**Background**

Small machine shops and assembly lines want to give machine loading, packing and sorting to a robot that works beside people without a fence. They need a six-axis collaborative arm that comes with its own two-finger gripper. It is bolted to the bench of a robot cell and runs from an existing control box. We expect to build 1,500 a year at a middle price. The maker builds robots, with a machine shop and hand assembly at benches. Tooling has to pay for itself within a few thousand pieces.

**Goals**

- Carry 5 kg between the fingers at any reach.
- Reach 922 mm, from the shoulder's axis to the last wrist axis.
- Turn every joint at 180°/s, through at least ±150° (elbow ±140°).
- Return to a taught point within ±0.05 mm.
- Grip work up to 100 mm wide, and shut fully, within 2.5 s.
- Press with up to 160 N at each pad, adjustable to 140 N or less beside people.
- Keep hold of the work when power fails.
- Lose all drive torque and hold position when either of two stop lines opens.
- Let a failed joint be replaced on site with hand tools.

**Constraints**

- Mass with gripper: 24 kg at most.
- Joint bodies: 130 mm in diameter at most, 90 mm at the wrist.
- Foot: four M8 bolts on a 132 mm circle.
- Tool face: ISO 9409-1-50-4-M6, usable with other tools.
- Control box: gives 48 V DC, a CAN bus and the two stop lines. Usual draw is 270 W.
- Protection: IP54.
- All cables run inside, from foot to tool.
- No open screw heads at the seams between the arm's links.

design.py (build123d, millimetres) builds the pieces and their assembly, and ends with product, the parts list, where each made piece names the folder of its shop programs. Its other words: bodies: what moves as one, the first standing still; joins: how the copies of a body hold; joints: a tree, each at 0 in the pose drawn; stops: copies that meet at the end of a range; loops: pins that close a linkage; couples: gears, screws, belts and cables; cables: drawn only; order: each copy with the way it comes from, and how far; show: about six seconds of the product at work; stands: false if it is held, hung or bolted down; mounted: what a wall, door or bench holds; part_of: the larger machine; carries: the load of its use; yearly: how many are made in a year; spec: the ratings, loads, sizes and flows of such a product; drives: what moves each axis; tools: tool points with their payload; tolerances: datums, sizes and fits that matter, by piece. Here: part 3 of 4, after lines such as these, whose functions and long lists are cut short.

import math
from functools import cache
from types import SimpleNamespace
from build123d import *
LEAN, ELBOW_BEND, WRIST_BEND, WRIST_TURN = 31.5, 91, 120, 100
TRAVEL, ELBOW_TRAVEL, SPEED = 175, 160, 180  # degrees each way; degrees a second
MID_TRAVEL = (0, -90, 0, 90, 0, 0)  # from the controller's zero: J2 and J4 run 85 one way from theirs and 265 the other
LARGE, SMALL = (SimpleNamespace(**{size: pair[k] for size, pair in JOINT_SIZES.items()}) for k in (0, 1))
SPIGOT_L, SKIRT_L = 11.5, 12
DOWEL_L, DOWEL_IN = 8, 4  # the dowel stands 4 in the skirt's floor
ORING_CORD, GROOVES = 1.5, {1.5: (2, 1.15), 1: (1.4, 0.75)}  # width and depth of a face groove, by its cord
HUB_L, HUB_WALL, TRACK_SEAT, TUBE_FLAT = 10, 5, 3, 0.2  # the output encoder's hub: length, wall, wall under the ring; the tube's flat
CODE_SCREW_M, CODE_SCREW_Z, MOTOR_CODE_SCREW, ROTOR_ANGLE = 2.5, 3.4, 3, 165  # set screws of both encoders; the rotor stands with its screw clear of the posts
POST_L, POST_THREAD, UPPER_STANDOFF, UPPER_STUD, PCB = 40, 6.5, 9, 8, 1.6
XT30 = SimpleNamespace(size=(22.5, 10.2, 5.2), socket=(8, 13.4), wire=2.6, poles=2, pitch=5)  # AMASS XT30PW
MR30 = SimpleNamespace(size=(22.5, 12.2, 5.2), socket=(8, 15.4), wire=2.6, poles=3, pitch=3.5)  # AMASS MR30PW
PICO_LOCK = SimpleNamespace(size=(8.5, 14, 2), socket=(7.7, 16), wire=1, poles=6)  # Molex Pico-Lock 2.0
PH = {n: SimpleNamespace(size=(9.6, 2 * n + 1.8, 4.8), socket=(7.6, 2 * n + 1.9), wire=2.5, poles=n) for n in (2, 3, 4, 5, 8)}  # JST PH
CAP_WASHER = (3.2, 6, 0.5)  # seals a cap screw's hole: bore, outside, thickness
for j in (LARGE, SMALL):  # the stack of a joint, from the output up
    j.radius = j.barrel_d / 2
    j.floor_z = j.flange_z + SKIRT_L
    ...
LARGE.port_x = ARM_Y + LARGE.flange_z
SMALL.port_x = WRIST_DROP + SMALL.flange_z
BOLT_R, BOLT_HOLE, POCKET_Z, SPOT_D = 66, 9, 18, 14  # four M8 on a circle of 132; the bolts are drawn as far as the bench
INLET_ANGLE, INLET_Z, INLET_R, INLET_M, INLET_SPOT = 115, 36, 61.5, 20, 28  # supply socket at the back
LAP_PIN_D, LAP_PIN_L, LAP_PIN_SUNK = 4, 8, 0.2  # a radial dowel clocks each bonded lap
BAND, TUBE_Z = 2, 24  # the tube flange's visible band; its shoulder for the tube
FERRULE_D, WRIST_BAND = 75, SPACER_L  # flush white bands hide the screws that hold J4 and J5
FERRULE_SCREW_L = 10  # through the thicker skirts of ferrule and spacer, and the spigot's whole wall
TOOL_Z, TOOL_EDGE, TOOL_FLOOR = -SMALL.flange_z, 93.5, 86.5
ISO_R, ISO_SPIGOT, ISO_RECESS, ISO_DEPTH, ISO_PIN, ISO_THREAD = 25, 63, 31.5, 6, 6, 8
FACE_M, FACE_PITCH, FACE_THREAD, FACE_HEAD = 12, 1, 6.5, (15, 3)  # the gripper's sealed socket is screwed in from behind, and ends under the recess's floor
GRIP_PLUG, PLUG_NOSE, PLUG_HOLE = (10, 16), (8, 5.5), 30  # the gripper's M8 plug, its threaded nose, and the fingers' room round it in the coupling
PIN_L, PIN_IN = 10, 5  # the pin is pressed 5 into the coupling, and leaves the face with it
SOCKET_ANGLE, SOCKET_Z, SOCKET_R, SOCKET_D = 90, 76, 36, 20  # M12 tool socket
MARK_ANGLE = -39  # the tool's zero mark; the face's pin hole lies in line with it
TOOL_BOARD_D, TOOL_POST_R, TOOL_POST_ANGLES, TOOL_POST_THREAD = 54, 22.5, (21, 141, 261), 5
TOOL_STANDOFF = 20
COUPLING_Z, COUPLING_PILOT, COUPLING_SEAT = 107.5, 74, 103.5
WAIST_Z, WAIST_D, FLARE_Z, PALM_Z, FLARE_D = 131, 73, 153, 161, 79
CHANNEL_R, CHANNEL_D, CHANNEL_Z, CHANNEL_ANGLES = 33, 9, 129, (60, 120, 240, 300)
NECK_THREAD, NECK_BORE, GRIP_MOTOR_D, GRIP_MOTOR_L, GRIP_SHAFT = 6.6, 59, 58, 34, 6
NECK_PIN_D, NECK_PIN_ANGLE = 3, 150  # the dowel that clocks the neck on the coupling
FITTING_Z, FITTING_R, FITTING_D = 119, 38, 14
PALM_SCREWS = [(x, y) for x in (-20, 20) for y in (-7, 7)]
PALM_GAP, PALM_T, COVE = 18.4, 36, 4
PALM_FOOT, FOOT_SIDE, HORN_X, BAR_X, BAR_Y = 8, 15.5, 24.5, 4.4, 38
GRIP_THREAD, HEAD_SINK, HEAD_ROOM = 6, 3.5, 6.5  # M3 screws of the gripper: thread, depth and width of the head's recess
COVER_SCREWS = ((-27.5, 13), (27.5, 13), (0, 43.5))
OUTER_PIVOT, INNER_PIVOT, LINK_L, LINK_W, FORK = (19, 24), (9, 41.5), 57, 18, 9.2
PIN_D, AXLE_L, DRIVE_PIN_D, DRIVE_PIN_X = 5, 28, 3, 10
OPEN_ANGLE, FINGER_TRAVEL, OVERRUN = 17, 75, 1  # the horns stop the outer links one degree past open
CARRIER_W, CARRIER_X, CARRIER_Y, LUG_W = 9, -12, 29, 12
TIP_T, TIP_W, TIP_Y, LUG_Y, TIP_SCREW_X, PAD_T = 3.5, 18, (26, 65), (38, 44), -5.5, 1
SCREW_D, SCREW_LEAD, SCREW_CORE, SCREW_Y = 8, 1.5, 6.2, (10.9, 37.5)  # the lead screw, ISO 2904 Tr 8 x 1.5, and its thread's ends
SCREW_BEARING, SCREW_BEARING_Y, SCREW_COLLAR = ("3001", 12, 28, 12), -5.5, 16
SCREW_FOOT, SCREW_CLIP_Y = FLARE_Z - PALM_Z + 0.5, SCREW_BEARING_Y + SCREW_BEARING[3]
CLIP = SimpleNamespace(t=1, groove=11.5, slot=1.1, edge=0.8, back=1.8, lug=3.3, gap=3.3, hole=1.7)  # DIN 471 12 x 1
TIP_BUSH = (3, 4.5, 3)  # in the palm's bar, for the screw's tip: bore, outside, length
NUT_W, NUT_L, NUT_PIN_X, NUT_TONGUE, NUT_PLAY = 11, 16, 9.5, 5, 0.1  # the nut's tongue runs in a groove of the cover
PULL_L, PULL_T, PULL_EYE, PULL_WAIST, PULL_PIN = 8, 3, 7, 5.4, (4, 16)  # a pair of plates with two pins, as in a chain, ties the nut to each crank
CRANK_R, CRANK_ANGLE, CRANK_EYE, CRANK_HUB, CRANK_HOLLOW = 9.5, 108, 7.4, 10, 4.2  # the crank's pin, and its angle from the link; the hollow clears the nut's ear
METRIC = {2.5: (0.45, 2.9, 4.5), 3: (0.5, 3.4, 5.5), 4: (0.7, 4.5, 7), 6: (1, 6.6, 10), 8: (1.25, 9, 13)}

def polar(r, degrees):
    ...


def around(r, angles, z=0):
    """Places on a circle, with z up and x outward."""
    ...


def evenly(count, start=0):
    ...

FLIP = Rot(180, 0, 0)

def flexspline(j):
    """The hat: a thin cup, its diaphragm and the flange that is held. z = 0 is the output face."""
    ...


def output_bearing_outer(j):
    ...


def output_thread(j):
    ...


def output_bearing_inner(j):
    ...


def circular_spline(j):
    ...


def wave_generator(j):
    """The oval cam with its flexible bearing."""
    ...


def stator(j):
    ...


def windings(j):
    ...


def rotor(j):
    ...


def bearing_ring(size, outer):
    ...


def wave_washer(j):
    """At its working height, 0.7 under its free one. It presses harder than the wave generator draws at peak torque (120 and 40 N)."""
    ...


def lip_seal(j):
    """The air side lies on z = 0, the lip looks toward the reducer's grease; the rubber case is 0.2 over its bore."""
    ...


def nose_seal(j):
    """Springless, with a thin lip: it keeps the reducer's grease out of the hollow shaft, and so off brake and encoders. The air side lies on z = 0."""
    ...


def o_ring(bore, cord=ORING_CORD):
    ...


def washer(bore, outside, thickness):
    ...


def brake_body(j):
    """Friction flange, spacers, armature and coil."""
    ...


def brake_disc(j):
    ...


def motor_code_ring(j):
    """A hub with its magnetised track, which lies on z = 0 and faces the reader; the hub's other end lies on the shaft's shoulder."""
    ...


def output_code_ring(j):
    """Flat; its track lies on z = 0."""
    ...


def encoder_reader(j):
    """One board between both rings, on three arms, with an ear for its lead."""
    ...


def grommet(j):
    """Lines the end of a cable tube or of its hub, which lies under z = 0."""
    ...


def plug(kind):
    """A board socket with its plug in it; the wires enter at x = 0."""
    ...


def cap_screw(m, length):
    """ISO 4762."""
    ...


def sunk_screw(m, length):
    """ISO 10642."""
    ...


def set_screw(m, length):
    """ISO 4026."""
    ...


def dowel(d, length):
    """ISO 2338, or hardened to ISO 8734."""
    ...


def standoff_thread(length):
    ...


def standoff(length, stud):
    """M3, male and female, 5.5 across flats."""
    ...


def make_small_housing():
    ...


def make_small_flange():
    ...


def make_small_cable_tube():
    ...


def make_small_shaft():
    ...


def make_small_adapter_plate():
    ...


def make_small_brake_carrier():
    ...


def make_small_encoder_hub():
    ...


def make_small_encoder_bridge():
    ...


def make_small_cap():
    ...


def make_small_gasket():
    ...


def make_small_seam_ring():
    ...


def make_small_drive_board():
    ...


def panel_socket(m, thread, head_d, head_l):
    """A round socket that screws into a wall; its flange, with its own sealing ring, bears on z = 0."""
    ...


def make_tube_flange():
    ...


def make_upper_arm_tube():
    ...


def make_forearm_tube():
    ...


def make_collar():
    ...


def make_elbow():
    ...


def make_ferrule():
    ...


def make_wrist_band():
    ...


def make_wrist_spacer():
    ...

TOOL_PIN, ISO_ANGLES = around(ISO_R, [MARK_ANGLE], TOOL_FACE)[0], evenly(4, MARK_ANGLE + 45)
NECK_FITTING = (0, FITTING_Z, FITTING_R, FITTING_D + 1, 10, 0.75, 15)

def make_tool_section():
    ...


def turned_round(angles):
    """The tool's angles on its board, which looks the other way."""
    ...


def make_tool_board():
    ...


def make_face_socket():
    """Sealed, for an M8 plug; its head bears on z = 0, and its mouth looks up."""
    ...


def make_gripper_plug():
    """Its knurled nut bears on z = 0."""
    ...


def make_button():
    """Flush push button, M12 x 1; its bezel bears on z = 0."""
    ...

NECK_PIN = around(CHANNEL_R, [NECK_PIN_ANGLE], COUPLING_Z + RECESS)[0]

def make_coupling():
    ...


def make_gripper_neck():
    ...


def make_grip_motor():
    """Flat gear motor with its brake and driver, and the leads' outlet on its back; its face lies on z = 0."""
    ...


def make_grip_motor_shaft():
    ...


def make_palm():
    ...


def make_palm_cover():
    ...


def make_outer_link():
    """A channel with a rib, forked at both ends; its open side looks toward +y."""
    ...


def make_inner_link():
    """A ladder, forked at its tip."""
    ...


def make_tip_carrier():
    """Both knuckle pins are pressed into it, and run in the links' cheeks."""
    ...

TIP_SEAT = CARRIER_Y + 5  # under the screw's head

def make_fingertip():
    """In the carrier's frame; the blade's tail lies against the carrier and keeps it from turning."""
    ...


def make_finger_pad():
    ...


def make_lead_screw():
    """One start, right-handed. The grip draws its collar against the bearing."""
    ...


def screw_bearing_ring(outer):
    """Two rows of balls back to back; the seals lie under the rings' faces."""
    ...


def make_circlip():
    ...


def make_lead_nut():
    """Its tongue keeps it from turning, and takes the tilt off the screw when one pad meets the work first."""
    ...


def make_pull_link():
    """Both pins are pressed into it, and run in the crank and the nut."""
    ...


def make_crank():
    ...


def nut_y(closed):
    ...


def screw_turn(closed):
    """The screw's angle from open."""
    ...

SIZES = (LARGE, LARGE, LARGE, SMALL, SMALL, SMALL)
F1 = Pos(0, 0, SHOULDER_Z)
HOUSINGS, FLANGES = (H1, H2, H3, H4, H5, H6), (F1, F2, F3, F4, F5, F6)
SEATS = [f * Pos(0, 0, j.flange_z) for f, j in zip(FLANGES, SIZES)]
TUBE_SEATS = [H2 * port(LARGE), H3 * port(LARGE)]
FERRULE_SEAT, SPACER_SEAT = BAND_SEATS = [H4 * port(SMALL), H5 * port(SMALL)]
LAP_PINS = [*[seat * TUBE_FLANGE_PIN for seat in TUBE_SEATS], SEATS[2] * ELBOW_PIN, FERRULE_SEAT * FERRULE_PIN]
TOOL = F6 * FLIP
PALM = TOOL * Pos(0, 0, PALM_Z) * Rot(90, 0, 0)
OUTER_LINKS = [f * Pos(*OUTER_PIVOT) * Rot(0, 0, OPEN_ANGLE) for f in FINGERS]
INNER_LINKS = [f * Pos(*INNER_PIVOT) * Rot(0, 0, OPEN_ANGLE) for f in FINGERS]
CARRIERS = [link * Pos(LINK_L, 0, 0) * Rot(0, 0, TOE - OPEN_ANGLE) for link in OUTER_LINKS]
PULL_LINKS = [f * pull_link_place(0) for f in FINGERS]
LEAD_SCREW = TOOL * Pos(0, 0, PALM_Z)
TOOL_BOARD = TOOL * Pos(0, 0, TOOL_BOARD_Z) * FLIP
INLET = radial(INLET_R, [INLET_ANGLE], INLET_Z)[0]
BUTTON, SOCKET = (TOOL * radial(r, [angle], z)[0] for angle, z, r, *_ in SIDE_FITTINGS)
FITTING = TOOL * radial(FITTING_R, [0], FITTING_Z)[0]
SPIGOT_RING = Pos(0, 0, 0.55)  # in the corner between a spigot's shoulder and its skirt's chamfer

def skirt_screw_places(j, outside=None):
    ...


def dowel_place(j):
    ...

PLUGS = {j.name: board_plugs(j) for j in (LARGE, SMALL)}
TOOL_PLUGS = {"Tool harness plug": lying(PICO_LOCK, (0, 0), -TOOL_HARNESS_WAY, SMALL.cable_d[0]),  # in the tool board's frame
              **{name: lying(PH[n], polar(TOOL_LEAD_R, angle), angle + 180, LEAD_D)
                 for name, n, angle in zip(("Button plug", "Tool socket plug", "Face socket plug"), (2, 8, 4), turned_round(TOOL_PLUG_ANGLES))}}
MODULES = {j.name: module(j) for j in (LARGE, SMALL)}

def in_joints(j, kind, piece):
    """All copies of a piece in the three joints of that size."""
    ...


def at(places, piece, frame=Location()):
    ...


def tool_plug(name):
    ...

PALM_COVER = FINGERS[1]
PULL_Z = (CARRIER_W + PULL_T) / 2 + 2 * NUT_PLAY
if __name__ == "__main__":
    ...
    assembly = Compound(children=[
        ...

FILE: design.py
        *in_joints(LARGE, "rotor", rotor(LARGE)),  # Large rotor
        *in_joints(LARGE, "brake", brake_body(LARGE)),  # Large brake
        *in_joints(LARGE, "brake disc", brake_disc(LARGE)),  # Large brake disc
        *in_joints(LARGE, "bearing inner ring", bearing_ring(LARGE.bearing, False)),  # Large bearing inner ring
        *in_joints(LARGE, "bearing outer ring", bearing_ring(LARGE.bearing, True)),  # Large bearing outer ring
        *in_joints(LARGE, "tube bearing inner ring", bearing_ring(LARGE.tube_bearing, False)),  # Large tube bearing inner ring
        *in_joints(LARGE, "tube bearing outer ring", bearing_ring(LARGE.tube_bearing, True)),  # Large tube bearing outer ring
        *in_joints(LARGE, "wave washer", wave_washer(LARGE)),  # Large wave washer
        *in_joints(LARGE, "lip seal", lip_seal(LARGE)),  # Large lip seal
        *in_joints(LARGE, "O-ring", o_ring(LARGE.oring_d)),  # Large O-ring
        *in_joints(LARGE, "output O-ring", o_ring(*LARGE.output_ring)),  # Large output O-ring
        *in_joints(LARGE, "spigot ring", o_ring(LARGE.spigot_d)),  # Large spigot ring
        *in_joints(LARGE, "nose seal", nose_seal(LARGE)),  # Large nose seal
        *in_joints(LARGE, "cap washer", washer(*CAP_WASHER)),  # Large cap washer
        *in_joints(LARGE, "grommet", grommet(LARGE)),  # Large grommet
        *in_joints(LARGE, "motor encoder ring", motor_code_ring(LARGE)),  # Large motor encoder ring
        *in_joints(LARGE, "motor encoder screw", set_screw(CODE_SCREW_M, MOTOR_CODE_SCREW)),  # Large motor encoder screw
        *in_joints(LARGE, "output encoder ring", output_code_ring(LARGE)),  # Large output encoder ring
        *in_joints(LARGE, "hub screw", set_screw(CODE_SCREW_M, HUB_WALL)),  # Large hub screw
        *in_joints(LARGE, "encoder reader", encoder_reader(LARGE)),  # Large encoder reader
        *in_joints(LARGE, "power plug", plug(XT30)),  # Large power plug
        *in_joints(LARGE, "signal plug", plug(PH[4])),  # Large signal plug
        *in_joints(LARGE, "motor plug", plug(MR30)),  # Large motor plug
        *in_joints(LARGE, "thermistor plug", plug(PH[3])),  # Large thermistor plug
        *in_joints(LARGE, "brake plug", plug(PH[2])),  # Large brake plug
        *in_joints(LARGE, "reader plug", plug(PH[5])),  # Large reader plug
        *in_joints(LARGE, "post", standoff(POST_L, 10)),  # Large post
        *in_joints(LARGE, "lower standoff", standoff(LARGE.lower_standoff, 4)),  # Large lower standoff
        *in_joints(LARGE, "upper standoff", standoff(UPPER_STANDOFF, UPPER_STUD)),  # Large upper standoff
        *in_joints(LARGE, "reducer screw", cap_screw(LARGE.screw_m, LARGE.reducer_screw_l)),  # Large reducer screw
        *in_joints(LARGE, "output screw", cap_screw(LARGE.screw_m, LARGE.output_screw_l)),  # Large output screw
        *in_joints(LARGE, "skirt screw", sunk_screw(LARGE.screw_m, LARGE.skirt_screw_l)),  # Large skirt screw
        *in_joints(LARGE, "dowel", dowel(LARGE.dowel_d, DOWEL_L)),  # Large dowel
        *in_joints(LARGE, "brake screw", cap_screw(LARGE.brake_m, LARGE.brake_screw_l)),  # Large brake screw
        *in_joints(LARGE, "board screw", cap_screw(3, 6)),  # Large board screw
        *in_joints(LARGE, "cap screw", cap_screw(3, 8)),  # Large cap screw
        *in_joints(SMALL, "housing", make_small_housing()),  # Small housing
        *in_joints(SMALL, "flange", make_small_flange()),  # Small flange
        *in_joints(SMALL, "cable tube", make_small_cable_tube()),  # Small cable tube
        *in_joints(SMALL, "shaft", make_small_shaft()),  # Small shaft
        *in_joints(SMALL, "adapter plate", make_small_adapter_plate()),  # Small adapter plate
        *in_joints(SMALL, "brake carrier", make_small_brake_carrier()),  # Small brake carrier
        *in_joints(SMALL, "encoder hub", make_small_encoder_hub()),  # Small encoder hub
        *in_joints(SMALL, "encoder bridge", make_small_encoder_bridge()),  # Small encoder bridge
        *in_joints(SMALL, "drive board", make_small_drive_board()),  # Small drive board
        *in_joints(SMALL, "cap", make_small_cap()),  # Small cap
        *in_joints(SMALL, "gasket", make_small_gasket()),  # Small gasket
        *in_joints(SMALL, "seam ring", make_small_seam_ring()),  # Small seam ring
        *in_joints(SMALL, "flexspline", flexspline(SMALL)),  # Small flexspline
        *in_joints(SMALL, "output bearing outer ring", output_bearing_outer(SMALL)),  # Small output bearing outer ring
        *in_joints(SMALL, "output bearing inner ring", output_bearing_inner(SMALL)),  # Small output bearing inner ring
        *in_joints(SMALL, "circular spline", circular_spline(SMALL)),  # Small circular spline
        *in_joints(SMALL, "wave generator", wave_generator(SMALL)),  # Small wave generator
        *in_joints(SMALL, "stator", stator(SMALL)),  # Small stator
        *in_joints(SMALL, "windings", windings(SMALL)),  # Small windings
        *in_joints(SMALL, "rotor", rotor(SMALL)),  # Small rotor
        *in_joints(SMALL, "brake", brake_body(SMALL)),  # Small brake
        *in_joints(SMALL, "brake disc", brake_disc(SMALL)),  # Small brake disc
        *in_joints(SMALL, "bearing inner ring", bearing_ring(SMALL.bearing, False)),  # Small bearing inner ring
        *in_joints(SMALL, "bearing outer ring", bearing_ring(SMALL.bearing, True)),  # Small bearing outer ring
        *in_joints(SMALL, "tube bearing inner ring", bearing_ring(SMALL.tube_bearing, False)),  # Small tube bearing inner ring
        *in_joints(SMALL, "tube bearing outer ring", bearing_ring(SMALL.tube_bearing, True)),  # Small tube bearing outer ring
        *in_joints(SMALL, "wave washer", wave_washer(SMALL)),  # Small wave washer
        *in_joints(SMALL, "lip seal", lip_seal(SMALL)),  # Small lip seal
        *in_joints(SMALL, "O-ring", o_ring(SMALL.oring_d)),  # Small O-ring
        *in_joints(SMALL, "output O-ring", o_ring(*SMALL.output_ring)),  # Small output O-ring
        *in_joints(SMALL, "spigot ring", o_ring(SMALL.spigot_d)),  # Small spigot ring
        *in_joints(SMALL, "nose seal", nose_seal(SMALL)),  # Small nose seal
        *in_joints(SMALL, "cap washer", washer(*CAP_WASHER)),  # Small cap washer
        *in_joints(SMALL, "grommet", grommet(SMALL)),  # Small grommet
        *in_joints(SMALL, "motor encoder ring", motor_code_ring(SMALL)),  # Small motor encoder ring
        *in_joints(SMALL, "motor encoder screw", set_screw(CODE_SCREW_M, MOTOR_CODE_SCREW)),  # Small motor encoder screw
        *in_joints(SMALL, "output encoder ring", output_code_ring(SMALL)),  # Small output encoder ring
        *in_joints(SMALL, "hub screw", set_screw(CODE_SCREW_M, HUB_WALL)),  # Small hub screw
        *in_joints(SMALL, "encoder reader", encoder_reader(SMALL)),  # Small encoder reader
        *in_joints(SMALL, "power plug", plug(XT30)),  # Small power plug
        *in_joints(SMALL, "signal plug", plug(PH[4])),  # Small signal plug
        *in_joints(SMALL, "motor plug", plug(PICO_LOCK)),  # Small motor plug
        *in_joints(SMALL, "brake plug", plug(PH[2])),  # Small brake plug
        *in_joints(SMALL, "reader plug", plug(PH[5])),  # Small reader plug
        *in_joints(SMALL, "post", standoff(POST_L, 10)),  # Small post
        *in_joints(SMALL, "lower standoff", standoff(SMALL.lower_standoff, 4)),  # Small lower standoff
        *in_joints(SMALL, "upper standoff", standoff(UPPER_STANDOFF, UPPER_STUD)),  # Small upper standoff
        *in_joints(SMALL, "reducer screw", cap_screw(SMALL.screw_m, SMALL.reducer_screw_l)),  # Small reducer screw
        *in_joints(SMALL, "output screw", cap_screw(SMALL.screw_m, SMALL.output_screw_l)),  # Small output screw
        *in_joints(SMALL, "skirt screw", sunk_screw(SMALL.screw_m, SMALL.skirt_screw_l)),  # Small skirt screw
        *in_joints(SMALL, "dowel", dowel(SMALL.dowel_d, DOWEL_L)),  # Small dowel
        *in_joints(SMALL, "brake screw", cap_screw(SMALL.brake_m, SMALL.brake_screw_l)),  # Small brake screw
        *in_joints(SMALL, "board screw", cap_screw(3, 6)),  # Small board screw
        *in_joints(SMALL, "cap screw", cap_screw(3, 8)),  # Small cap screw
        *at(TUBE_SEATS, make_tube_flange()),  # Tube flange
        *at([seat * SPIGOT_RING for seat in TUBE_SEATS], o_ring(LARGE.spigot_d)),  # Tube ring
        *at([seat * dowel_place(LARGE) for seat in TUBE_SEATS], dowel(LARGE.dowel_d, DOWEL_L)),  # Tube dowel
        *at([seat * p for seat in TUBE_SEATS for p in skirt_screw_places(LARGE)], sunk_screw(LARGE.screw_m, LARGE.skirt_screw_l)),  # Tube screw
        *at([seat * Pos(0, 0, BAND) for seat in TUBE_SEATS], make_collar()),  # Collar
        TUBE_SEATS[0] * Pos(0, 0, TUBE_Z) * make_upper_arm_tube(),  # Upper arm tube-1
        SEATS[2] * make_elbow(),  # Elbow-1
        FERRULE_SEAT * Pos(0, 0, WRIST_BAND) * make_forearm_tube(),  # Forearm tube-1
        FERRULE_SEAT * make_ferrule(),  # Ferrule-1
        FERRULE_SEAT * dowel_place(SMALL) * dowel(SMALL.dowel_d, DOWEL_L),  # Ferrule dowel-1
        FERRULE_SEAT * SPIGOT_RING * o_ring(SMALL.spigot_d),  # Ferrule ring-1
        *at(skirt_screw_places(SMALL, FERRULE_D), sunk_screw(SMALL.screw_m, FERRULE_SCREW_L), FERRULE_SEAT),  # Ferrule screw

        *at([pin * Pos(0, 0, -LAP_PIN_SUNK - LAP_PIN_L) for pin in LAP_PINS], dowel(LAP_PIN_D, LAP_PIN_L)),  # Lap pin
        *at(BAND_SEATS, make_wrist_band()),  # Wrist band
        SEATS[3] * make_wrist_spacer(),  # Wrist spacer-1
        SPACER_SEAT * dowel_place(SMALL) * dowel(SMALL.dowel_d, DOWEL_L),  # Spacer dowel-1
        SPACER_SEAT * SPIGOT_RING * o_ring(SMALL.spigot_d),  # Spacer ring-1
        *at(skirt_screw_places(SMALL, FERRULE_D), sunk_screw(SMALL.screw_m, FERRULE_SCREW_L), SPACER_SEAT),  # Spacer screw
        TOOL * make_tool_section(),  # Tool section-1
        *at([p * FLIP for p in around(TOOL_POST_R, TOOL_POST_ANGLES, TOOL_FLOOR)], standoff(TOOL_STANDOFF, 4), TOOL),  # Tool standoff
        TOOL_BOARD * make_tool_board(),  # Tool board-1
        *at(around(TOOL_POST_R, turned_round(TOOL_POST_ANGLES), PCB), cap_screw(3, 6), TOOL_BOARD),  # Tool board screw
        tool_plug("Tool harness plug"),  # Tool harness plug-1
        tool_plug("Button plug"),  # Button plug-1
        tool_plug("Tool socket plug"),  # Tool socket plug-1
        tool_plug("Face socket plug"),  # Face socket plug-1
        BUTTON * make_button(),  # Button-1
        SOCKET * panel_socket(16, 10, SOCKET_D, 5),  # Tool socket-1
        TOOL * TOOL_PIN * Pos(0, 0, PIN_IN - PIN_L) * dowel(ISO_PIN, PIN_L),  # Tool pin-1
        TOOL * Pos(0, 0, TOOL_FLOOR) * make_face_socket(),  # Face socket-1
        TOOL * Pos(0, 0, TOOL_FLOOR + FACE_THREAD) * make_gripper_plug(),  # Gripper plug-1
        TOOL * make_coupling(),  # Coupling-1
        *at(around(ISO_R, ISO_ANGLES, COUPLING_SEAT), cap_screw(6, 10), TOOL),  # Coupling screw
        TOOL * NECK_PIN * Pos(0, 0, -DOWEL_IN) * dowel(NECK_PIN_D, DOWEL_L),  # Neck dowel-1
        TOOL * make_gripper_neck(),  # Gripper neck-1
        *at(around(CHANNEL_R, CHANNEL_ANGLES, CHANNEL_Z), cap_screw(4, 25), TOOL),  # Neck screw
        FITTING * panel_socket(NECK_FITTING[4], 8, FITTING_D, 8.5),  # Gripper socket-1
        TOOL * Pos(0, 0, FLARE_Z) * make_grip_motor(),  # Grip motor-1
        TOOL * Pos(0, 0, FLARE_Z) * make_grip_motor_shaft(),  # Grip motor shaft-1
        *at([Pos(x, y, FLARE_Z - GRIP_MOTOR_L) * FLIP for x, y in PALM_SCREWS], cap_screw(3, 50), TOOL),  # Palm screw
        LEAD_SCREW * make_lead_screw(),  # Lead screw-1
        LEAD_SCREW * Pos(0, 0, SCREW_BEARING_Y) * screw_bearing_ring(False),  # Screw bearing inner ring-1
        LEAD_SCREW * Pos(0, 0, SCREW_BEARING_Y) * screw_bearing_ring(True),  # Screw bearing outer ring-1
        LEAD_SCREW * Pos(0, 0, SCREW_CLIP_Y) * make_circlip(),  # Circlip-1
        LEAD_SCREW * Pos(0, 0, BAR_Y) * washer(*TIP_BUSH),  # Tip bush-1
        PALM * Pos(0, nut_y(0), 0) * make_lead_nut(),  # Lead nut-1
        *at([link * Pos(0, 0, z) for link in PULL_LINKS for z in (PULL_Z, -PULL_Z)], make_pull_link()),  # Pull link
        *at([link * Pos(x, 0, -PULL_PIN[1] / 2) for link in PULL_LINKS for x in (0, PULL_L)], dowel(*PULL_PIN)),  # Pull pin
        PALM * make_palm(),  # Palm-1
        PALM_COVER * make_palm_cover(),  # Palm cover-1
        *at([Pos(x, y, PALM_T / 2 - HEAD_SINK) for x, y in COVER_SCREWS], cap_screw(3, 10), PALM_COVER),  # Palm cover screw
        *at([link * Pos(0, 0, -AXLE_L / 2) for link in OUTER_LINKS + INNER_LINKS], dowel(PIN_D, AXLE_L)),  # Axle
        *at(OUTER_LINKS, make_outer_link()),  # Outer link
        *at(OUTER_LINKS, make_crank()),  # Crank
        *at([link * Pos(DRIVE_PIN_X, 0, -LINK_W / 2) for link in OUTER_LINKS], dowel(DRIVE_PIN_D, LINK_W)),  # Drive pin
        *at(INNER_LINKS, make_inner_link()),  # Inner link
        *at([link * Pos(LINK_L, 0, -LINK_W / 2) for link in OUTER_LINKS + INNER_LINKS], dowel(PIN_D, LINK_W)),  # Knuckle pin
        *at(CARRIERS, make_tip_carrier()),  # Tip carrier
        *at(CARRIERS, make_fingertip()),  # Fingertip
        *at([c * Pos(TIP_SCREW_X, TIP_SEAT, 0) * Rot(-90, 0, 0) for c in CARRIERS], cap_screw(3, 10)),  # Fingertip screw
        *at([c * Pos(CARRIER_X - TIP_T, sum(TIP_Y) / 2, 0) * Rot(0, -90, 0) for c in CARRIERS], make_finger_pad()),  # Finger pad
    ])


# ---- The product
def made(name, material, finish, **more):
    return {name: {"folder": name.lower().replace(" ", "_"), "material": material, "finish": finish, **more}}


def bought(name, what, material=None, finish=None, grams=None, **more):
    entry = {"bought": what, "material": material, "finish": finish, "grams": grams, **more}
    return {name: {word: value for word, value in entry.items() if value is not None}}


def thread(male, m, pitch, start, end):
    return {"male": male, "d": m, "pitch": pitch, "from": list(start), "to": list(end)}


def o_ring_entry(name, bore, cord=ORING_CORD):
    return bought(name, f"ORING {bore}x{cord}", "rubber NBR")


def hard_pin_entry(name, d, length):
    return bought(name, f"hardened dowel pin {d} m6 x {length}, steel, ISO 8734", "hardened steel, 60 HRC", "ground steel", round(0.0062 * d * d * length, 1))


def plug_entry(name, kind):
    n = kind.poles
    if kind is XT30:
        return bought(name, "keyed board socket AMASS XT30PW-F with plug XT30U-M, 2 poles, 5 mm pitch, 500 V 15 A, 30 A peak", "PA6", "yellow plastic", 2.5)
    if kind is MR30:
        return bought(name, "keyed board socket AMASS MR30PW-FB with plug MR30-M, 3 poles, 3.5 mm pitch, 500 V 15 A, 30 A peak", "PA6", "yellow plastic", 3)
    if kind is PICO_LOCK:
        return bought(name, "keyed board socket Molex Pico-Lock 205338-0006 with latching plug, 6 poles, 2 mm pitch, 250 V 6.5 A", "PA6", "black plastic", 0.5)
    return bought(name, f"keyed board socket JST S{n}B-PH-K with plug PHR-{n}, {n} poles, 2 mm pitch, 100 V 2 A", "PA6", "white plastic", round(0.1 * n + 0.1, 1))


def standoff_entry(name, length, stud):
    return bought(name, f"male-female hexagon standoff M3 x {length} + {stud}, 5.5 across flats, brass", "brass", "brass", round(0.22 * length, 1),
                  threads=[thread(True, 3, 0.5, (0, 0, 0), (0, 0, -stud)), thread(False, 3, 0.5, (0, 0, length), (0, 0, length - standoff_thread(length)))])


WHITE, GREY, BLACK, BRIGHT = "#ececec paint", "#8e9092 plastic", "#262626 anodised", "aluminium"
CAST, BAR, ALLOY, CASE_STEEL = "aluminium A356", "aluminium 6061-T6", "alloy steel 42CrMo4", "case-hardening steel 16MnCr5"
RATINGS = {  # of the bought units: grams, N m, amperes, newtons; the large motor is ordered wound for the 3030 rpm that full speed takes
    "Large": SimpleNamespace(rated=67, peak=150, motor=1.4, amps=12, rpm=3100, preload=200, brake=2, watts=10, reducer=(130, 520, 330, 190, 140), stator=(164, 168, 120), brake_grams=(300, 30), code=(26, 12), spring=1.2, bearing=(7, 15), tube_bearing=(2, 4)),
    "Small": SimpleNamespace(rated=7.8, peak=28, motor=0.25, amps=3.4, rpm=5000, preload=70, brake=0.4, watts=6, reducer=(45, 190, 90, 45, 40), stator=(40, 43, 33), brake_grams=(110, 10), code=(11, 5), spring=0.4, bearing=(3, 5), tube_bearing=(1, 2.3)),
}


def module_pieces(j):
    n, g = j.name, RATINGS[j.name]
    reducer = f"strain wave reducer, hollow hat unit {j.reducer} with sealed crossed roller output bearing, 100 to 1, {g.rated} N m"
    motor = f"frameless torque motor {j.stator_d} x {j.stack}, bore {j.rotor_bore}, {g.motor} N m, 48 V, {g.amps} A, {g.rpm} rpm, with a thermistor in its windings"
    brake = f"spring-applied brake, thin hollow type, {g.brake} N m, 48 V {g.watts} W, {j.brake_d} x {j.brake_l}"
    tube_bearing = "shielded thin ball bearing {} ZZ, {} x {} x {}".format(*j.tube_bearing)
    ring_thread = thread(False, CODE_SCREW_M, METRIC[CODE_SCREW_M][0], (j.shaft_d / 2 + 2, 0, CODE_SCREW_Z), (j.flats / 2, 0, CODE_SCREW_Z))
    tapped = [thread(False, j.screw_m, METRIC[j.screw_m][0], (*polar(j.output_r, a), j.spline_t), (*polar(j.output_r, a), j.spline_t + output_thread(j))) for a in evenly(j.output_screws, 180 / j.output_screws)]
    return [
        made(f"{n} housing", CAST, WHITE), made(f"{n} flange", BAR, WHITE), made(f"{n} cable tube", BAR, BRIGHT), made(f"{n} shaft", ALLOY, "steel"),
        made(f"{n} adapter plate", BAR, BRIGHT), made(f"{n} brake carrier", BAR, BRIGHT), made(f"{n} encoder hub", BAR, BRIGHT), made(f"{n} encoder bridge", BAR, BRIGHT),
        made(f"{n} drive board", "FR4", "green"), made(f"{n} cap", "PC-ABS", GREY), made(f"{n} gasket", "foam", GREY), made(f"{n} seam ring", "rubber NBR", GREY),
        bought(f"{n} flexspline", reducer, "alloy steel", "bright steel", g.reducer[0]),
        bought(f"{n} output bearing outer ring", reducer, "bearing steel", "grey steel", g.reducer[1]),
        bought(f"{n} output bearing inner ring", reducer, "bearing steel", "bright steel", g.reducer[2], threads=tapped),
        bought(f"{n} circular spline", reducer, "ductile iron", "grey steel", g.reducer[3]),
        bought(f"{n} wave generator", reducer, "alloy steel", "bright steel", g.reducer[4]),
        bought(f"{n} stator", motor, "laminated silicon steel", "steel", g.stator[0]),
        bought(f"{n} windings", motor, "copper, potted", "copper", g.stator[1]),
        bought(f"{n} rotor", motor, "steel ring with neodymium magnets", "nickel", g.stator[2]),
        bought(f"{n} brake", brake, "mild steel S235", "zinc steel", g.brake_grams[0]),
        bought(f"{n} brake disc", brake, "steel hub with linings", "blackened steel", g.brake_grams[1]),
        bought(f"{n} bearing inner ring", f"BEARING {j.bearing[0]}", grams=g.bearing[0]),
        bought(f"{n} bearing outer ring", f"BEARING {j.bearing[0]}", grams=g.bearing[1]),
        bought(f"{n} tube bearing inner ring", tube_bearing, "bearing steel", "bright steel", g.tube_bearing[0]),
        bought(f"{n} tube bearing outer ring", tube_bearing, "bearing steel", "bright steel", g.tube_bearing[1]),
        bought(f"{n} wave washer", f"wave spring washer for bearing {j.bearing[0]}, {j.bearing_d - 0.4} x {j.bearing_d - 4.6} x {j.wave_t}, {g.preload} N", "spring steel", "bright steel", g.spring, flexible=True),
        bought(f"{n} lip seal", f"rotary shaft seal {j.shaft_d} x {j.bearing_d} x {j.bearing_w}, type A, nbr", "rubber NBR", "black rubber", 6),
        o_ring_entry(f"{n} O-ring", j.oring_d), o_ring_entry(f"{n} output O-ring", *j.output_ring), o_ring_entry(f"{n} spigot ring", j.spigot_d),
        bought(f"{n} nose seal", "rotary shaft seal {} x {} x {}, springless low-friction grease seal, type G, nbr".format(*j.nose_seal), "rubber NBR", "black rubber", 1.5),
        bought(f"{n} cap washer", "captive sealing washer DIN 433, {} x {} x {}, nylon".format(*CAP_WASHER), "PA6", "black plastic", 0.02),
        bought(f"{n} grommet", f"rubber grommet for a {j.tube_bore} mm tube", "rubber", "black rubber", 0.5),
        bought(f"{n} motor encoder ring", f"magnetic encoder ring {j.code_d} on a set screw hub, incremental, 16384 steps", "stainless steel 430", "blackened steel", g.code[0], threads=[ring_thread]),
        bought(f"{n} output encoder ring", f"flat magnetic encoder ring {j.code_d}, absolute 19 bit", "stainless steel 430", "blackened steel", g.code[1]),
        bought(f"{n} motor encoder screw", f"ISO4026 M{CODE_SCREW_M}x{MOTOR_CODE_SCREW}"), bought(f"{n} hub screw", f"ISO4026 M{CODE_SCREW_M}x{HUB_WALL}"),
        bought(f"{n} encoder reader", f"two-sided magnetic encoder reader for rings {j.code_d}, BiSS-C, 5 V 0.2 A", "FR4", "green", 8),
        *[plug_entry(f"{n} {kind}", plugs[0].kind) for kind, plugs in PLUGS[n].items()],
        standoff_entry(f"{n} post", POST_L, 10), standoff_entry(f"{n} lower standoff", j.lower_standoff, 4), standoff_entry(f"{n} upper standoff", UPPER_STANDOFF, UPPER_STUD),
        bought(f"{n} reducer screw", f"ISO4762 M{j.screw_m}x{j.reducer_screw_l}"), bought(f"{n} output screw", f"ISO4762 M{j.screw_m}x{j.output_screw_l}"),
        bought(f"{n} skirt screw", f"ISO10642 M{j.screw_m}x{j.skirt_screw_l}"), bought(f"{n} dowel", f"ISO2338 {j.dowel_d}x{DOWEL_L}"),
        bought(f"{n} brake screw", f"ISO4762 M{j.brake_m}x{j.brake_screw_l}"), bought(f"{n} board screw", "ISO4762 M3x6"), bought(f"{n} cap screw", "ISO4762 M3x8", finish="blackened steel"),
    ]


# The driver's current limit sets the grip, up to 160 N at each pad. It is scaled with the links' angle, so the set force holds at every opening;
#   beside people it is set to 140 N or less. Nearly shut, 160 N takes 2100 N at the nut: 1.3 N m at the greased screw, and 1.7 N m when the grease is spent.
# The thread then presses the bronze with 12 N/mm2 and the pull pins with 29, and the bearing has a static safety of 2.4 (1.5 at the motor's peak).
# The screw locks itself, and the motor has a brake: the grip stays without power. A stroke is 8 turns.
GRIP_RATED, GRIP_PEAK = 1.8, 2
GRIP_MOTOR = f"sealed brushless flat gear motor 58 mm with power-off brake, encoder and RS-485 driver, IP54, {GRIP_RATED} N m, 240 rpm unloaded, input limited to 24 V 1.2 A"
THRUST_BEARING = "sealed double-row angular contact ball bearing {} 2RS, {} x {} x {}, static rating 3.75 kN".format(*SCREW_BEARING)
PIECES = [
    made("Base", CAST, WHITE), made("Base cover", "aluminium 5052-H32", BRIGHT), bought("Base cover screw", "ISO10642 M3x8"), o_ring_entry("Base cover ring", LARGE.spigot_d),
    bought("Foot bolt", "socket cap screw M8 x 30, grade 8.8, zinc plated, drawn as far as the bench", "bolt steel 23MnB4", "zinc steel", 12, hosted=True,
           threads=[thread(True, 8, METRIC[8][0], (0, 0, -2), (0, 0, -POCKET_Z))]),
    bought("Supply socket", "circular connector M23, panel, 48 V 20 A power, earth, bus and two stop lines", "brass, nickel plated", "nickel", 45, threads=[thread(True, INLET_M, 1.5, (0, 0, 0), (0, 0, -11))]),
    *module_pieces(LARGE), *module_pieces(SMALL),
    made("Tube flange", BAR, WHITE), made("Upper arm tube", BAR, WHITE), made("Collar", "TPE", GREY), made("Elbow", CAST, WHITE), made("Forearm tube", BAR, WHITE),
    made("Ferrule", BAR, BRIGHT), made("Wrist band", "rubber EPDM", "#ececec plastic"), made("Wrist spacer", BAR, BRIGHT),
    o_ring_entry("Tube ring", LARGE.spigot_d), o_ring_entry("Ferrule ring", SMALL.spigot_d), o_ring_entry("Spacer ring", SMALL.spigot_d),
    bought("Tube dowel", f"ISO2338 {LARGE.dowel_d}x{DOWEL_L}"), bought("Tube screw", f"ISO10642 M{LARGE.screw_m}x{LARGE.skirt_screw_l}"),
    bought("Ferrule dowel", f"ISO2338 {SMALL.dowel_d}x{DOWEL_L}"), bought("Ferrule screw", f"ISO10642 M{SMALL.screw_m}x{FERRULE_SCREW_L}"),
    bought("Spacer dowel", f"ISO2338 {SMALL.dowel_d}x{DOWEL_L}"), bought("Spacer screw", f"ISO10642 M{SMALL.screw_m}x{FERRULE_SCREW_L}"), bought("Lap pin", f"ISO2338 {LAP_PIN_D}x{LAP_PIN_L}"),
    made("Tool section", BAR, BRIGHT), made("Tool board", "FR4", "green"), standoff_entry("Tool standoff", TOOL_STANDOFF, 4), bought("Tool board screw", "ISO4762 M3x6"),
    *[plug_entry(name, one.kind) for name, one in TOOL_PLUGS.items()],
    bought("Button", "stainless screw-in push button M12 x 1, momentary, 24 V 0.5 A", "stainless steel 304", "stainless steel", 6, threads=[thread(True, 12, 1, (0, 0, 0), (0, 0, -12))]),
    bought("Tool socket", "screw-in tool socket M16 x 1.5 for an M12 plug, 8 poles, 30 V 2 A", "brass, nickel plated", "nickel", 18, threads=[thread(True, 16, 1.5, (0, 0, 0), (0, 0, -10))]),
    bought("Tool pin", f"ISO2338 {ISO_PIN}x{PIN_L}"), bought("Neck dowel", f"ISO2338 {NECK_PIN_D}x{DOWEL_L}"),
    bought("Face socket", "sealed rear-mount socket M12 x 1 for an M8 plug, 4 poles, 30 V 3 A, IP67 unplugged", "brass, nickel plated", "nickel", 7,
           threads=[thread(True, FACE_M, FACE_PITCH, (0, 0, 0), (0, 0, FACE_THREAD)), thread(False, PLUG_NOSE[0], 1, (0, 0, FACE_THREAD), (0, 0, FACE_THREAD - PLUG_NOSE[1] - 0.5))]),
    bought("Gripper plug", "short M8 plug on the grip motor's lead, 4 poles, 30 V 3 A", "brass, nickel plated", "nickel", 5, threads=[thread(True, PLUG_NOSE[0], 1, (0, 0, 0), (0, 0, -PLUG_NOSE[1]))]),
    made("Coupling", BAR, BLACK), made("Gripper neck", BAR, BLACK), made("Palm", BAR, BLACK), made("Palm cover", BAR, BLACK), made("Outer link", "aluminium 7075-T6", BLACK),
    made("Inner link", BAR, BLACK), made("Tip carrier", BAR, BLACK), made("Fingertip", BAR, BRIGHT), made("Finger pad", "rubber NBR", "dark grey rubber"),
    made("Lead screw", ALLOY, "grey steel", threads=[thread(True, SCREW_D, SCREW_LEAD, *[(0, 0, y) for y in SCREW_Y])]),
    made("Lead nut", "phosphor bronze", "bronze", threads=[thread(False, SCREW_D, SCREW_LEAD, *[(0, y - CRANK_EYE / 2, 0) for y in (0, NUT_L)])]),
    made("Pull link", ALLOY, "grey steel"), made("Crank", CASE_STEEL, "nickel"),
    bought("Coupling screw", "ISO4762 M6x10"), bought("Neck screw", "ISO4762 M4x25"), bought("Palm screw", "ISO4762 M3x50"), bought("Palm cover screw", "ISO4762 M3x10", finish="blackened steel"),
    bought("Fingertip screw", "ISO4762 M3x10"),
    bought("Gripper socket", "screw-in service socket M10 x 0.75 for an M8 plug, 4 poles, 30 V 3 A", "brass, nickel plated", "nickel", 9, threads=[thread(True, *NECK_FITTING[4:6], (0, 0, 0), (0, 0, -8))]),
    bought("Grip motor", GRIP_MOTOR, "aluminium", "#b8702c paint", 290), bought("Grip motor shaft", GRIP_MOTOR, "steel", "steel", 4),
    bought("Screw bearing inner ring", THRUST_BEARING, "bearing steel", "bright steel", 9), bought("Screw bearing outer ring", THRUST_BEARING, "bearing steel", "bright steel", 21),
    bought("Circlip", f"shaft circlip DIN 471 {SCREW_BEARING[1]} x {CLIP.t}, groove {CLIP.groove} x {CLIP.slot}", "spring steel", "blackened spring steel", 0.5, flexible=True),
    bought("Tip bush", "wrapped composite bush {} x {} x {}".format(*TIP_BUSH), "mild steel strip with sintered bronze and PTFE lining", "tin-plated steel", 0.2),
    hard_pin_entry("Axle", PIN_D, AXLE_L), hard_pin_entry("Pull pin", *PULL_PIN), bought("Knuckle pin", f"ISO2338 {PIN_D}x{LINK_W}"), bought("Drive pin", f"ISO2338 {DRIVE_PIN_D}x{LINK_W}"),
]


def point(frame, x=0, y=0, z=0):
    return [round(v, 4) for v in (frame * Pos(x, y, z)).position]


def way(frame, x=0, y=0, z=1):
    return [round(v, 6) for v in (frame * Pos(x, y, z)).position - frame.position]


def numbered(name, count, first=1):
    return [f"{name}-{first + n}" for n in range(count)]


def of(k, *kinds):
    """The names of those pieces' copies in joint k, counted from 0."""
    name = SIZES[k].name
    return [copy for kind in kinds for n in [len(MODULES[name][kind][1])] for copy in numbered(f"{name} {kind}", n, k % 3 * n + 1)]


def carried(k, carrier):
    return of(k, *[kind for kind, entry in MODULES[SIZES[k].name].items() if entry[0] == carrier])


AXES = ("base", "shoulder", "elbow", "wrist 1", "wrist 2", "wrist 3")
LINKS = ("foot", "shoulder link", "upper arm", "forearm", "first wrist link", "second wrist link", "tool")
HOUSING_LINK = [LINKS[k + (k < 2)] for k in range(6)]  # the first two joints stand on their flanges and turn themselves
FLANGE_LINK = [LINKS[k + (k >= 2)] for k in range(6)]
SIDES = ("upper", "lower")
TOOL_PLUG_COPIES = [f"{name}-1" for name in TOOL_PLUGS]

bodies = {link: [] for link in LINKS}
bodies["foot"] += ["Base-1", "Base cover ring-1", "Base cover-1", *numbered("Base cover screw", 4), *numbered("Foot bolt", 4), "Supply socket-1"]
bodies["upper arm"] += [*numbered("Tube flange", 2), *numbered("Tube ring", 2), *numbered("Tube dowel", 2), *numbered("Tube screw", 2 * LARGE.skirt_screws), *numbered("Collar", 2), "Upper arm tube-1",
                        *numbered("Lap pin", 2)]
bodies["forearm"] += ["Elbow-1", "Forearm tube-1", "Ferrule-1", "Ferrule dowel-1", "Ferrule ring-1", *numbered("Ferrule screw", SMALL.skirt_screws), "Wrist band-1", *numbered("Lap pin", 2, 3)]
bodies["first wrist link"] += ["Wrist spacer-1", "Spacer dowel-1", "Spacer ring-1", *numbered("Spacer screw", SMALL.skirt_screws), "Wrist band-2"]
bodies["tool"] += ["Tool section-1", *numbered("Tool standoff", 3), "Tool board-1", *numbered("Tool board screw", 3), *TOOL_PLUG_COPIES, "Button-1",
                   "Tool socket-1", "Tool pin-1", "Face socket-1", "Gripper plug-1", "Coupling-1", *numbered("Coupling screw", 4), "Neck dowel-1", "Gripper neck-1", *numbered("Neck screw", 4),
                   "Gripper socket-1", "Grip motor-1", *numbered("Palm screw", 4), "Screw bearing outer ring-1", "Palm-1", "Tip bush-1", "Palm cover-1", *numbered("Palm cover screw", 3), *numbered("Axle", 4)]
bodies["screw"] = ["Grip motor shaft-1", "Lead screw-1", "Screw bearing inner ring-1", "Circlip-1"]
bodies["nut"] = ["Lead nut-1"]

# At the controller's zero two marks face each other across each seam, and the absolute encoders are zeroed there: the arm lies stretched out level, J5 points straight down,
#   and the tool away from J4. J1 is read at the mark under its port, the others at the mark on their barrel's back; at J5 this meets the one in the corner of J6's port.
# Each range is the controller's, less the angle that the joint has as drawn. An axis points toward its joint's cap.
DRAWN = (0, MID_TRAVEL[1] - LEAN, ELBOW_BEND, MID_TRAVEL[3] - WRIST_BEND, -WRIST_TURN, -180 - MARK_ANGLE)
# With 5 kg at the pads and the arm stretched out level, the shoulder bears up to 130 N m and the first wrist joint 17: over the reducers' ratings for life, under their peaks.
#   Lifting there through gears of 75 and 65 % takes 1.7 of the motors' rated 1.4 N m, and 0.26 of 0.25: a pose for a short time only. The controller slows the ramps
#   by the load, and each drive trips on the thermistor in its windings. The brakes hold 202 and 40 N m at the joint.
# Tubes and rotors are bonded with epoxy, the tubes clocked by their lap pins; stators, drive pins, cable tubes and output encoder rings are set with retaining compound;
#   gaskets stick by their backing. Both encoders come off by a set screw, and after them brake, flange, seals and reducer.
# Each encoder ring is slid up to a 0.6 mm plastic feeler on the reader before its set screw is tightened, so no length of the joint's stack bears on its gap;
#   the cable tube's bearing slides in the bridge.
# Dowels, axles, pull pins and knuckle pins are m6 in reamed holes. Screws are set with threadlocker, the encoders' set screws with only 0.1 N m.
# The caps' screws go in dry, on their nylon washers, to spare the PC-ABS.
joints, couples, drives, loops, joins = [], [], [], [], []
for k, (axis, j, frame) in enumerate(zip(AXES, SIZES, HOUSINGS)):
    bodies[HOUSING_LINK[k]] += carried(k, "housing")
    bodies[FLANGE_LINK[k]] += carried(k, "flange")
    bodies[f"{axis} rotor"] = carried(k, "rotor")
    reach, g = ELBOW_TRAVEL if axis == "elbow" else TRAVEL, RATINGS[j.name]
    joints += [{"name": axis, "type": "hinge", "on": LINKS[k], "moves": LINKS[k + 1], "at": point(frame, z=j.output_z + j.reducer_l / 2), "axis": way(frame), "range": [MID_TRAVEL[k] + end - DRAWN[k] for end in (-reach, reach)]},
               {"name": f"{axis} motor", "type": "hinge", "on": HOUSING_LINK[k], "moves": f"{axis} rotor", "at": point(frame), "axis": way(frame)}]
    # 200 and 202 teeth with the flexspline held: the circular spline follows the motor at 1 to 101
    couples.append({"follows": f"{axis} motor", "drive": axis, "ratio": -101 if k < 2 else 101, "between": of(k, "wave generator", "flexspline" if k < 2 else "circular spline"), "unit": True})
    drives.append({"joint": axis, "by": of(k, "stator", "rotor"), "rated": g.rated, "peak": g.peak, "speed": SPEED, "brake": True})
    for kinds, host, how in ((["stator", "gasket"], "housing", "glue"), (["rotor"], "shaft", "glue"), (["wave generator", "bearing inner ring"], "shaft", "press"),
                             (["lip seal"], "adapter plate", "press"), (["cable tube"], "flange", "glue"), (["dowel", "seam ring", "nose seal"], "flange", "press"),
                             (["output encoder ring"], "encoder hub", "glue"), (["tube bearing inner ring"], "encoder hub", "press"), (PLUGS[j.name], "drive board", "solder")):
        joins += [[copy, of(k, host)[0], how] for copy in of(k, *kinds)]
    joins += [[copy, host, "press"] for copy, host in zip(of(k, "grommet"), of(k, "cable tube", "encoder hub"))]

joints += [{"name": "grip", "type": "hinge", "on": "tool", "moves": "screw", "at": point(LEAD_SCREW), "axis": way(TOOL), "range": [screw_turn(-OVERRUN), screw_turn(FINGER_TRAVEL)]},
           {"name": "nut", "type": "slide", "on": "tool", "moves": "nut", "at": point(PALM, y=nut_y(0)), "axis": way(TOOL)}]
couples.append({"follows": "nut", "drive": "grip", "ratio": -SCREW_LEAD / 360, "between": ["Lead nut-1", "Lead screw-1"]})
drives.append({"joint": "grip", "by": ["Grip motor-1", "Grip motor shaft-1"], "rated": GRIP_RATED, "peak": GRIP_PEAK, "speed": 1440, "brake": True})
for k, side in enumerate(SIDES):
    n = k + 1
    bodies[f"{side} outer link"] = [f"Outer link-{n}", f"Crank-{n}", f"Drive pin-{n}"]
    plates, pins = (numbered(name, 2, 2 * k + 1) for name in ("Pull link", "Pull pin"))
    bodies[f"{side} pull link"] = plates + pins
    bodies[f"{side} inner link"] = [f"Inner link-{n}"]
    bodies[f"{side} tip"] = [f"Tip carrier-{n}", f"Knuckle pin-{n}", f"Knuckle pin-{n + 2}", f"Fingertip-{n}", f"Fingertip screw-{n}", f"Finger pad-{n}"]
    for name, on, moves, frame in ((f"{side} finger", "tool", f"{side} outer link", OUTER_LINKS[k]), (f"{side} guide", "tool", f"{side} inner link", INNER_LINKS[k]),
                                   (f"{side} knuckle", f"{side} outer link", f"{side} tip", CARRIERS[k]), (f"{side} pull", f"{side} outer link", f"{side} pull link", PULL_LINKS[k])):
        joints.append({"name": name, "type": "hinge", "on": on, "moves": moves, "at": point(frame), "axis": way(frame)})
    loops.append({"between": [f"{side} tip", f"{side} inner link"], "at": point(INNER_LINKS[k], LINK_L), "axis": way(INNER_LINKS[k])})
    loops.append({"between": [f"{side} pull link", "nut"], "at": point(PULL_LINKS[k], PULL_L), "axis": way(PULL_LINKS[k])})
    joins += [[pin, plate, "press"] for pin in pins for plate in plates]
    joins += [[f"Drive pin-{n}", f"Outer link-{n}", "glue"], [f"Drive pin-{n}", f"Crank-{n}", "glue"], [f"Knuckle pin-{n}", f"Tip carrier-{n}", "press"],
              [f"Knuckle pin-{n + 2}", f"Tip carrier-{n}", "press"], [f"Finger pad-{n}", f"Fingertip-{n}", "glue"],
              [f"Tube flange-{n}", "Upper arm tube-1", "glue"], [f"Tube dowel-{n}", f"Tube flange-{n}", "press"], [f"Collar-{n}", f"Tube flange-{n}", "press"]]
joins += [["Elbow-1", "Forearm tube-1", "glue"], ["Ferrule-1", "Forearm tube-1", "glue"], ["Ferrule dowel-1", "Ferrule-1", "press"], ["Wrist band-1", "Ferrule-1", "press"],
          ["Spacer dowel-1", "Wrist spacer-1", "press"], ["Wrist band-2", "Wrist spacer-1", "press"], ["Tool pin-1", "Coupling-1", "press"], ["Neck dowel-1", "Coupling-1", "press"],
          *[[pin, lap, "press"] for pin, lap in zip(numbered("Lap pin", 4), [*numbered("Tube flange", 2), "Elbow-1", "Ferrule-1"])], ["Screw bearing inner ring-1", "Lead screw-1", "press"],
          *[[copy, "Palm-1", "press"] for copy in ["Tip bush-1", *numbered("Axle", 4)]], *[[copy, "Tool board-1", "solder"] for copy in TOOL_PLUG_COPIES]]


# ---- Order of assembly
def put(copies, frame=None, side=1, travel=40, **more):
    """A step along the frame's z, coming from that side."""
    copies = [copies] if isinstance(copies, str) else copies
    return {"put": copies, "from": way(frame, z=side), "travel": travel, **more} if frame else {"put": copies, **more}


def joint_steps(k):
    """A joint module, built on the bench; its cap stays off until the harness is plugged in, from above."""
    h, axis = HOUSINGS[k], AXES[k]
    front = lambda *kinds, travel=110: put(of(k, *kinds), h, -1, travel)
    rear = lambda *kinds, travel=70: put(of(k, *kinds), h, 1, travel)
    sideways = lambda kind, frame: put(of(k, kind), frame * MODULES[SIZES[k].name][kind][1][0], 1, 15)
    inner, outer, grommets = (of(k, kind) for kind in ("bearing inner ring", "bearing outer ring", "grommet"))
    return [
        {"group": f"{axis} rotor", "steps": [put(of(k, "shaft")), rear("rotor"), put([inner[0], outer[0]], h, -1, 60), put([inner[1], outer[1]], h, 1, 40)]},
        {"group": f"{axis} adapter", "steps": [put(of(k, "adapter plate")), front("lip seal", "O-ring", travel=20)]},
        {"group": f"{axis} output", "steps": [put(of(k, "flange")), rear("nose seal", "output O-ring", travel=20), front("cable tube", travel=130), front("dowel", travel=20), put(grommets[0], h, -1, 20)]},
        {"group": f"{axis} hub", "steps": [put(of(k, "encoder hub")), front("output encoder ring", travel=20), rear("tube bearing inner ring", "tube bearing outer ring", travel=20), put(grommets[1], h, 1, 20)]},
        {"group": f"{axis} drive", "steps": [put(of(k, "drive board")), rear(*PLUGS[SIZES[k].name], travel=10)]},
        {"group": axis, "steps": [
            put(of(k, "housing")), front("stator", "windings"), rear("brake carrier"), rear("post"), front("wave washer"), put(f"@{axis} rotor", h, -1, 130), put(f"@{axis} adapter", h, -1, 80),
            front("flexspline", "output bearing outer ring", "output bearing inner ring", "circular spline", "wave generator", travel=70), front("reducer screw", travel=70),
            put(f"@{axis} output", h, -1, 130), front("output screw", travel=40), rear("brake", "brake disc"), rear("brake screw"), rear("motor encoder ring"),
            rear("lower standoff"), rear("encoder reader"), put(f"@{axis} hub", h, 1, 40), sideways("hub screw", FLANGES[k]),  # on the feeler
            rear("encoder bridge"), rear("upper standoff"), sideways("motor encoder screw", h),  # likewise
            put(f"@{axis} drive", h, 1, 40), rear("board screw", travel=30)]},
    ]


def skirt_steps(copies, seat, j):
    return [put(copy, seat * place, 1, 20) for copy, place in zip(copies, skirt_screw_places(j))]


def tube_steps(n):
    # The collar is closed: it goes onto the tube before the flanges are bonded in, waits there, and is pushed onto the screws
    return [*skirt_steps(numbered("Tube screw", LARGE.skirt_screws, 1 + n * LARGE.skirt_screws), TUBE_SEATS[n], LARGE), put(f"Collar-{n + 1}", in_place="opened")]


def lap_pin_steps(*numbers):
    """Pressed in while the epoxy is wet."""
    return [put(f"Lap pin-{n}", LAP_PINS[n - 1], 1, 20) for n in numbers]


def ringed(k, spigot):
    """What enters the flange of joint k, with the O-ring on its spigot."""
    return [{"group": f"{AXES[k]} spigot", "steps": [put(spigot), put(of(k, "spigot ring"), SEATS[k], 1, 20)]}, put(f"@{AXES[k]} spigot", SEATS[k], -1)]


def seam_steps(k):
    # The seam ring is closed: it waits on the barrel, and is rolled onto the screws
    return [*skirt_steps(of(k, "skirt screw"), SEATS[k], SIZES[k]), put(of(k, "seam ring"), in_place="opened")]


def finger_steps(k):
    n, link, side = k + 1, OUTER_LINKS[k], SIDES[k]
    along = lambda frame: frame * Rot(0, 90, 0)
    return [{"group": f"{side} finger", "steps": [
        put(f"Outer link-{n}"), put(f"Crank-{n}", along(link), -1, 30), put(f"Drive pin-{n}", link, 1, 30), put(f"Tip carrier-{n}", along(link), 1, 20), put(f"Knuckle pin-{n}", link, 1, 30),
        put(f"Inner link-{n}", along(link), -1, 30), put(f"Knuckle pin-{n + 2}", link, 1, 30), put(f"Fingertip-{n}", CARRIERS[k] * Rot(-90, 0, 0), 1, 20),
        put(f"Fingertip screw-{n}", CARRIERS[k] * Rot(-90, 0, 0), 1, 40), put(f"Finger pad-{n}", along(CARRIERS[k]), -1, 10)]}]


def pull_steps(k):
    """Closed like a chain: one plate with both pins goes through crank and nut, and the other is pressed on."""
    plates, pins = (numbered(name, 2, 2 * k + 1) for name in ("Pull link", "Pull pin"))
    return [{"group": f"{SIDES[k]} pins", "steps": [put(plates[0]), put(pins, PULL_LINKS[k], -1, 20)]}, put(f"@{SIDES[k]} pins", PULL_LINKS[k], 1, 30),
            put(f"@{SIDES[k]} finger", PULL_LINKS[k], -1, 40), put(plates[1], PULL_LINKS[k], -1, 20)]


order = [
    *[step for k in range(6) for step in joint_steps(k)], *finger_steps(0), *finger_steps(1),
    *[{"group": f"tube end {n}", "steps": [put(f"Tube flange-{n}"), put(f"Tube dowel-{n}", seat, -1, 20)]} for n, seat in enumerate(TUBE_SEATS, 1)],
    {"group": "upper arm", "steps": [put("Upper arm tube-1"), *[put(f"@tube end {n}", seat, -1) for n, seat in enumerate(TUBE_SEATS, 1)], *lap_pin_steps(1, 2)]},
    {"group": "forearm", "steps": [put("Elbow-1"), put("Forearm tube-1", FERRULE_SEAT, -1), put("Ferrule-1", FERRULE_SEAT, -1), *lap_pin_steps(3, 4), put("Ferrule dowel-1", FERRULE_SEAT, -1, 20)]},
    {"group": "elbow joint", "steps": [put("@elbow"), put("Tube ring-2", TUBE_SEATS[1], 1, 20)]},
    {"group": "first wrist joint", "steps": [put("@wrist 1"), put("Ferrule ring-1", FERRULE_SEAT, 1, 20)]},
    {"group": "spacer", "steps": [put("Wrist spacer-1"), put("Spacer dowel-1", SPACER_SEAT, -1, 20)]},
    {"group": "second wrist joint", "steps": [put("@wrist 2"), put("Spacer ring-1", SPACER_SEAT, 1, 20), put("@spacer", SPACER_SEAT),
                                              *skirt_steps(numbered("Spacer screw", SMALL.skirt_screws), SPACER_SEAT, SMALL), put("Wrist band-2", SPACER_SEAT)]},
    {"group": "tool board", "steps": [put("Tool board-1"), put(TOOL_PLUG_COPIES, TOOL_BOARD, 1, 10)]},
    {"group": "tool section", "steps": [put("Tool section-1"), put("Button-1", BUTTON), put("Tool socket-1", SOCKET), put("Face socket-1", TOOL, -1, 60), put(numbered("Tool standoff", 3), TOOL, -1, 50),
                                        put("@tool board", TOOL, -1, 40), put(numbered("Tool board screw", 3), TOOL, -1, 40)]},
    {"group": "coupling", "steps": [put("Coupling-1"), put("Tool pin-1", TOOL, -1, 20)]},
    {"group": "fingers", "steps": [put("Lead nut-1"), *pull_steps(0), *pull_steps(1)]},
    {"group": "lead screw", "steps": [  # the bearing is pressed on by its inner ring, on the bench
        put("Lead screw-1"), put(["Screw bearing inner ring-1", "Screw bearing outer ring-1"], TOOL, 1, 50), put("Circlip-1", TOOL, 1, 40)]},

    {"group": "gripper", "steps": [  # the screw is wound into the nut with a key, while its bearing slides into the palm; the motor is pushed straight on, and comes off so
        put("Palm-1"), put("Tip bush-1", TOOL, -1, 50), put(numbered("Axle", 4), PALM_COVER), put("@fingers", PALM_COVER), put("Palm cover-1", PALM_COVER), put(numbered("Palm cover screw", 3), PALM_COVER),
        put("@lead screw", TOOL, -1, 50), put("Gripper neck-1", TOOL, -1, 10), put(["Grip motor-1", "Grip motor shaft-1"], TOOL, -1, 70), put(numbered("Palm screw", 4), TOOL, -1, 70),
        put("Gripper socket-1", FITTING)]},
    put("Base-1"), put("Supply socket-1", INLET), put("Base cover ring-1", F1, -1), put("Base cover-1", F1, -1), put(numbered("Base cover screw", 4), F1, -1), put(numbered("Foot bolt", 4), F1, 1, 100),
    put(of(0, "spigot ring"), SEATS[0], 1, 20), put("@base", SEATS[0]), *seam_steps(0),
    put(of(1, "spigot ring"), SEATS[1], 1, 20), put("@shoulder", SEATS[1]), *seam_steps(1),
    put("Tube ring-1", TUBE_SEATS[0], 1, 20), put("@upper arm", TUBE_SEATS[0]), *tube_steps(0),
    put("@elbow joint", TUBE_SEATS[1], -1), *tube_steps(1),
    *ringed(2, "@forearm"), *seam_steps(2),
    put("@first wrist joint", FERRULE_SEAT, -1), *skirt_steps(numbered("Ferrule screw", SMALL.skirt_screws), FERRULE_SEAT, SMALL),
    put("Wrist band-1", in_place="opened"),  # it waits on the forearm, and is rolled onto the screws
    *ringed(3, "@second wrist joint"), *seam_steps(3),
    *ringed(4, "@wrist 3"), *seam_steps(4),
    *ringed(5, "@tool section"), *seam_steps(5),
    *[put(of(k, kind), HOUSINGS[k], 1, 70) for k in range(6) for kind in ("gasket", "cap", "cap washer", "cap screw")],
    put("@coupling", TOOL), put(numbered("Coupling screw", 4), TOOL), put(["Neck dowel-1", "Gripper plug-1"], TOOL), put("@gripper", TOOL), put(numbered("Neck screw", 4), TOOL, 1, 120),
]


# ---- Cables
def on(link, frame, spot, heading):
    return [link, point(frame, *spot), way(frame, *(v / math.hypot(*heading) for v in heading))]


def backward(run):
    return [[link, spot, [-v for v in heading]] for link, spot, heading in run[::-1]]


def into(link, top, one, d, aside=0, up=1):
    """Up past a board, whose top is that frame, or down onto it, and over into one of its plugs."""
    frame = top * one.place * Pos(0, aside, max(one.kind.wire, d / 2 + 0.1))
    return [on(link, frame, (-one.bend, 0, -up * one.bend), (0, 0, up)), on(link, frame, (0, 0, 0), (1, 0, 0))]


def into_drive(k, kind, d, copy=0):
    j = SIZES[k]
    return into(HOUSING_LINK[k], HOUSINGS[k] * Pos(0, 0, j.board_top), PLUGS[j.name][f"{kind} plug"][copy], d)


def through_tube(k, cable, start=-90):
    """From the flange's floor, where the power pair lies toward start, round the other cable through the tube, and to its plug."""
    j, h, link = SIZES[k], HOUSINGS[k], HOUSING_LINK[k]
    r, low, high = cable.side * j.cable_apart, j.floor_z - 3, j.reader_z
    first = start + (h.inverse() * FLANGES[k]).orientation.Z
    twist = (j.pair_angle - first + 180) % 360 - 180
    round_it = [on(link, h * Rot(0, 0, first + f * twist), (r, 0, low + f * (high - low)), (0, r * math.radians(twist), high - low)) for f in (0.25, 0.5, 0.75)]
    return [on(FLANGE_LINK[k], FLANGES[k], (*polar(r, start), low), (0, 0, 1)), *round_it, *into_drive(k, cable.name, j.cable_d[cable.n])]


def through_port(k, cable):
    """From its plug through the board's notch, down the channel beside the stator and out of the window, to the end of the spigot."""
    j, h, link = SIZES[k], HOUSINGS[k], HOUSING_LINK[k]
    y, end = cable.side * j.cable_apart, j.port_x + SKIRT_L - 3
    return [*backward(into_drive(k, cable.name, j.cable_d[cable.n], 1)), on(link, h, (j.channel_r, y, max(j.carrier_z, end - j.channel_r)), (0, 0, -1)), on(link, h, (end, y, j.gap_z + 2), (1, 0, 0))]
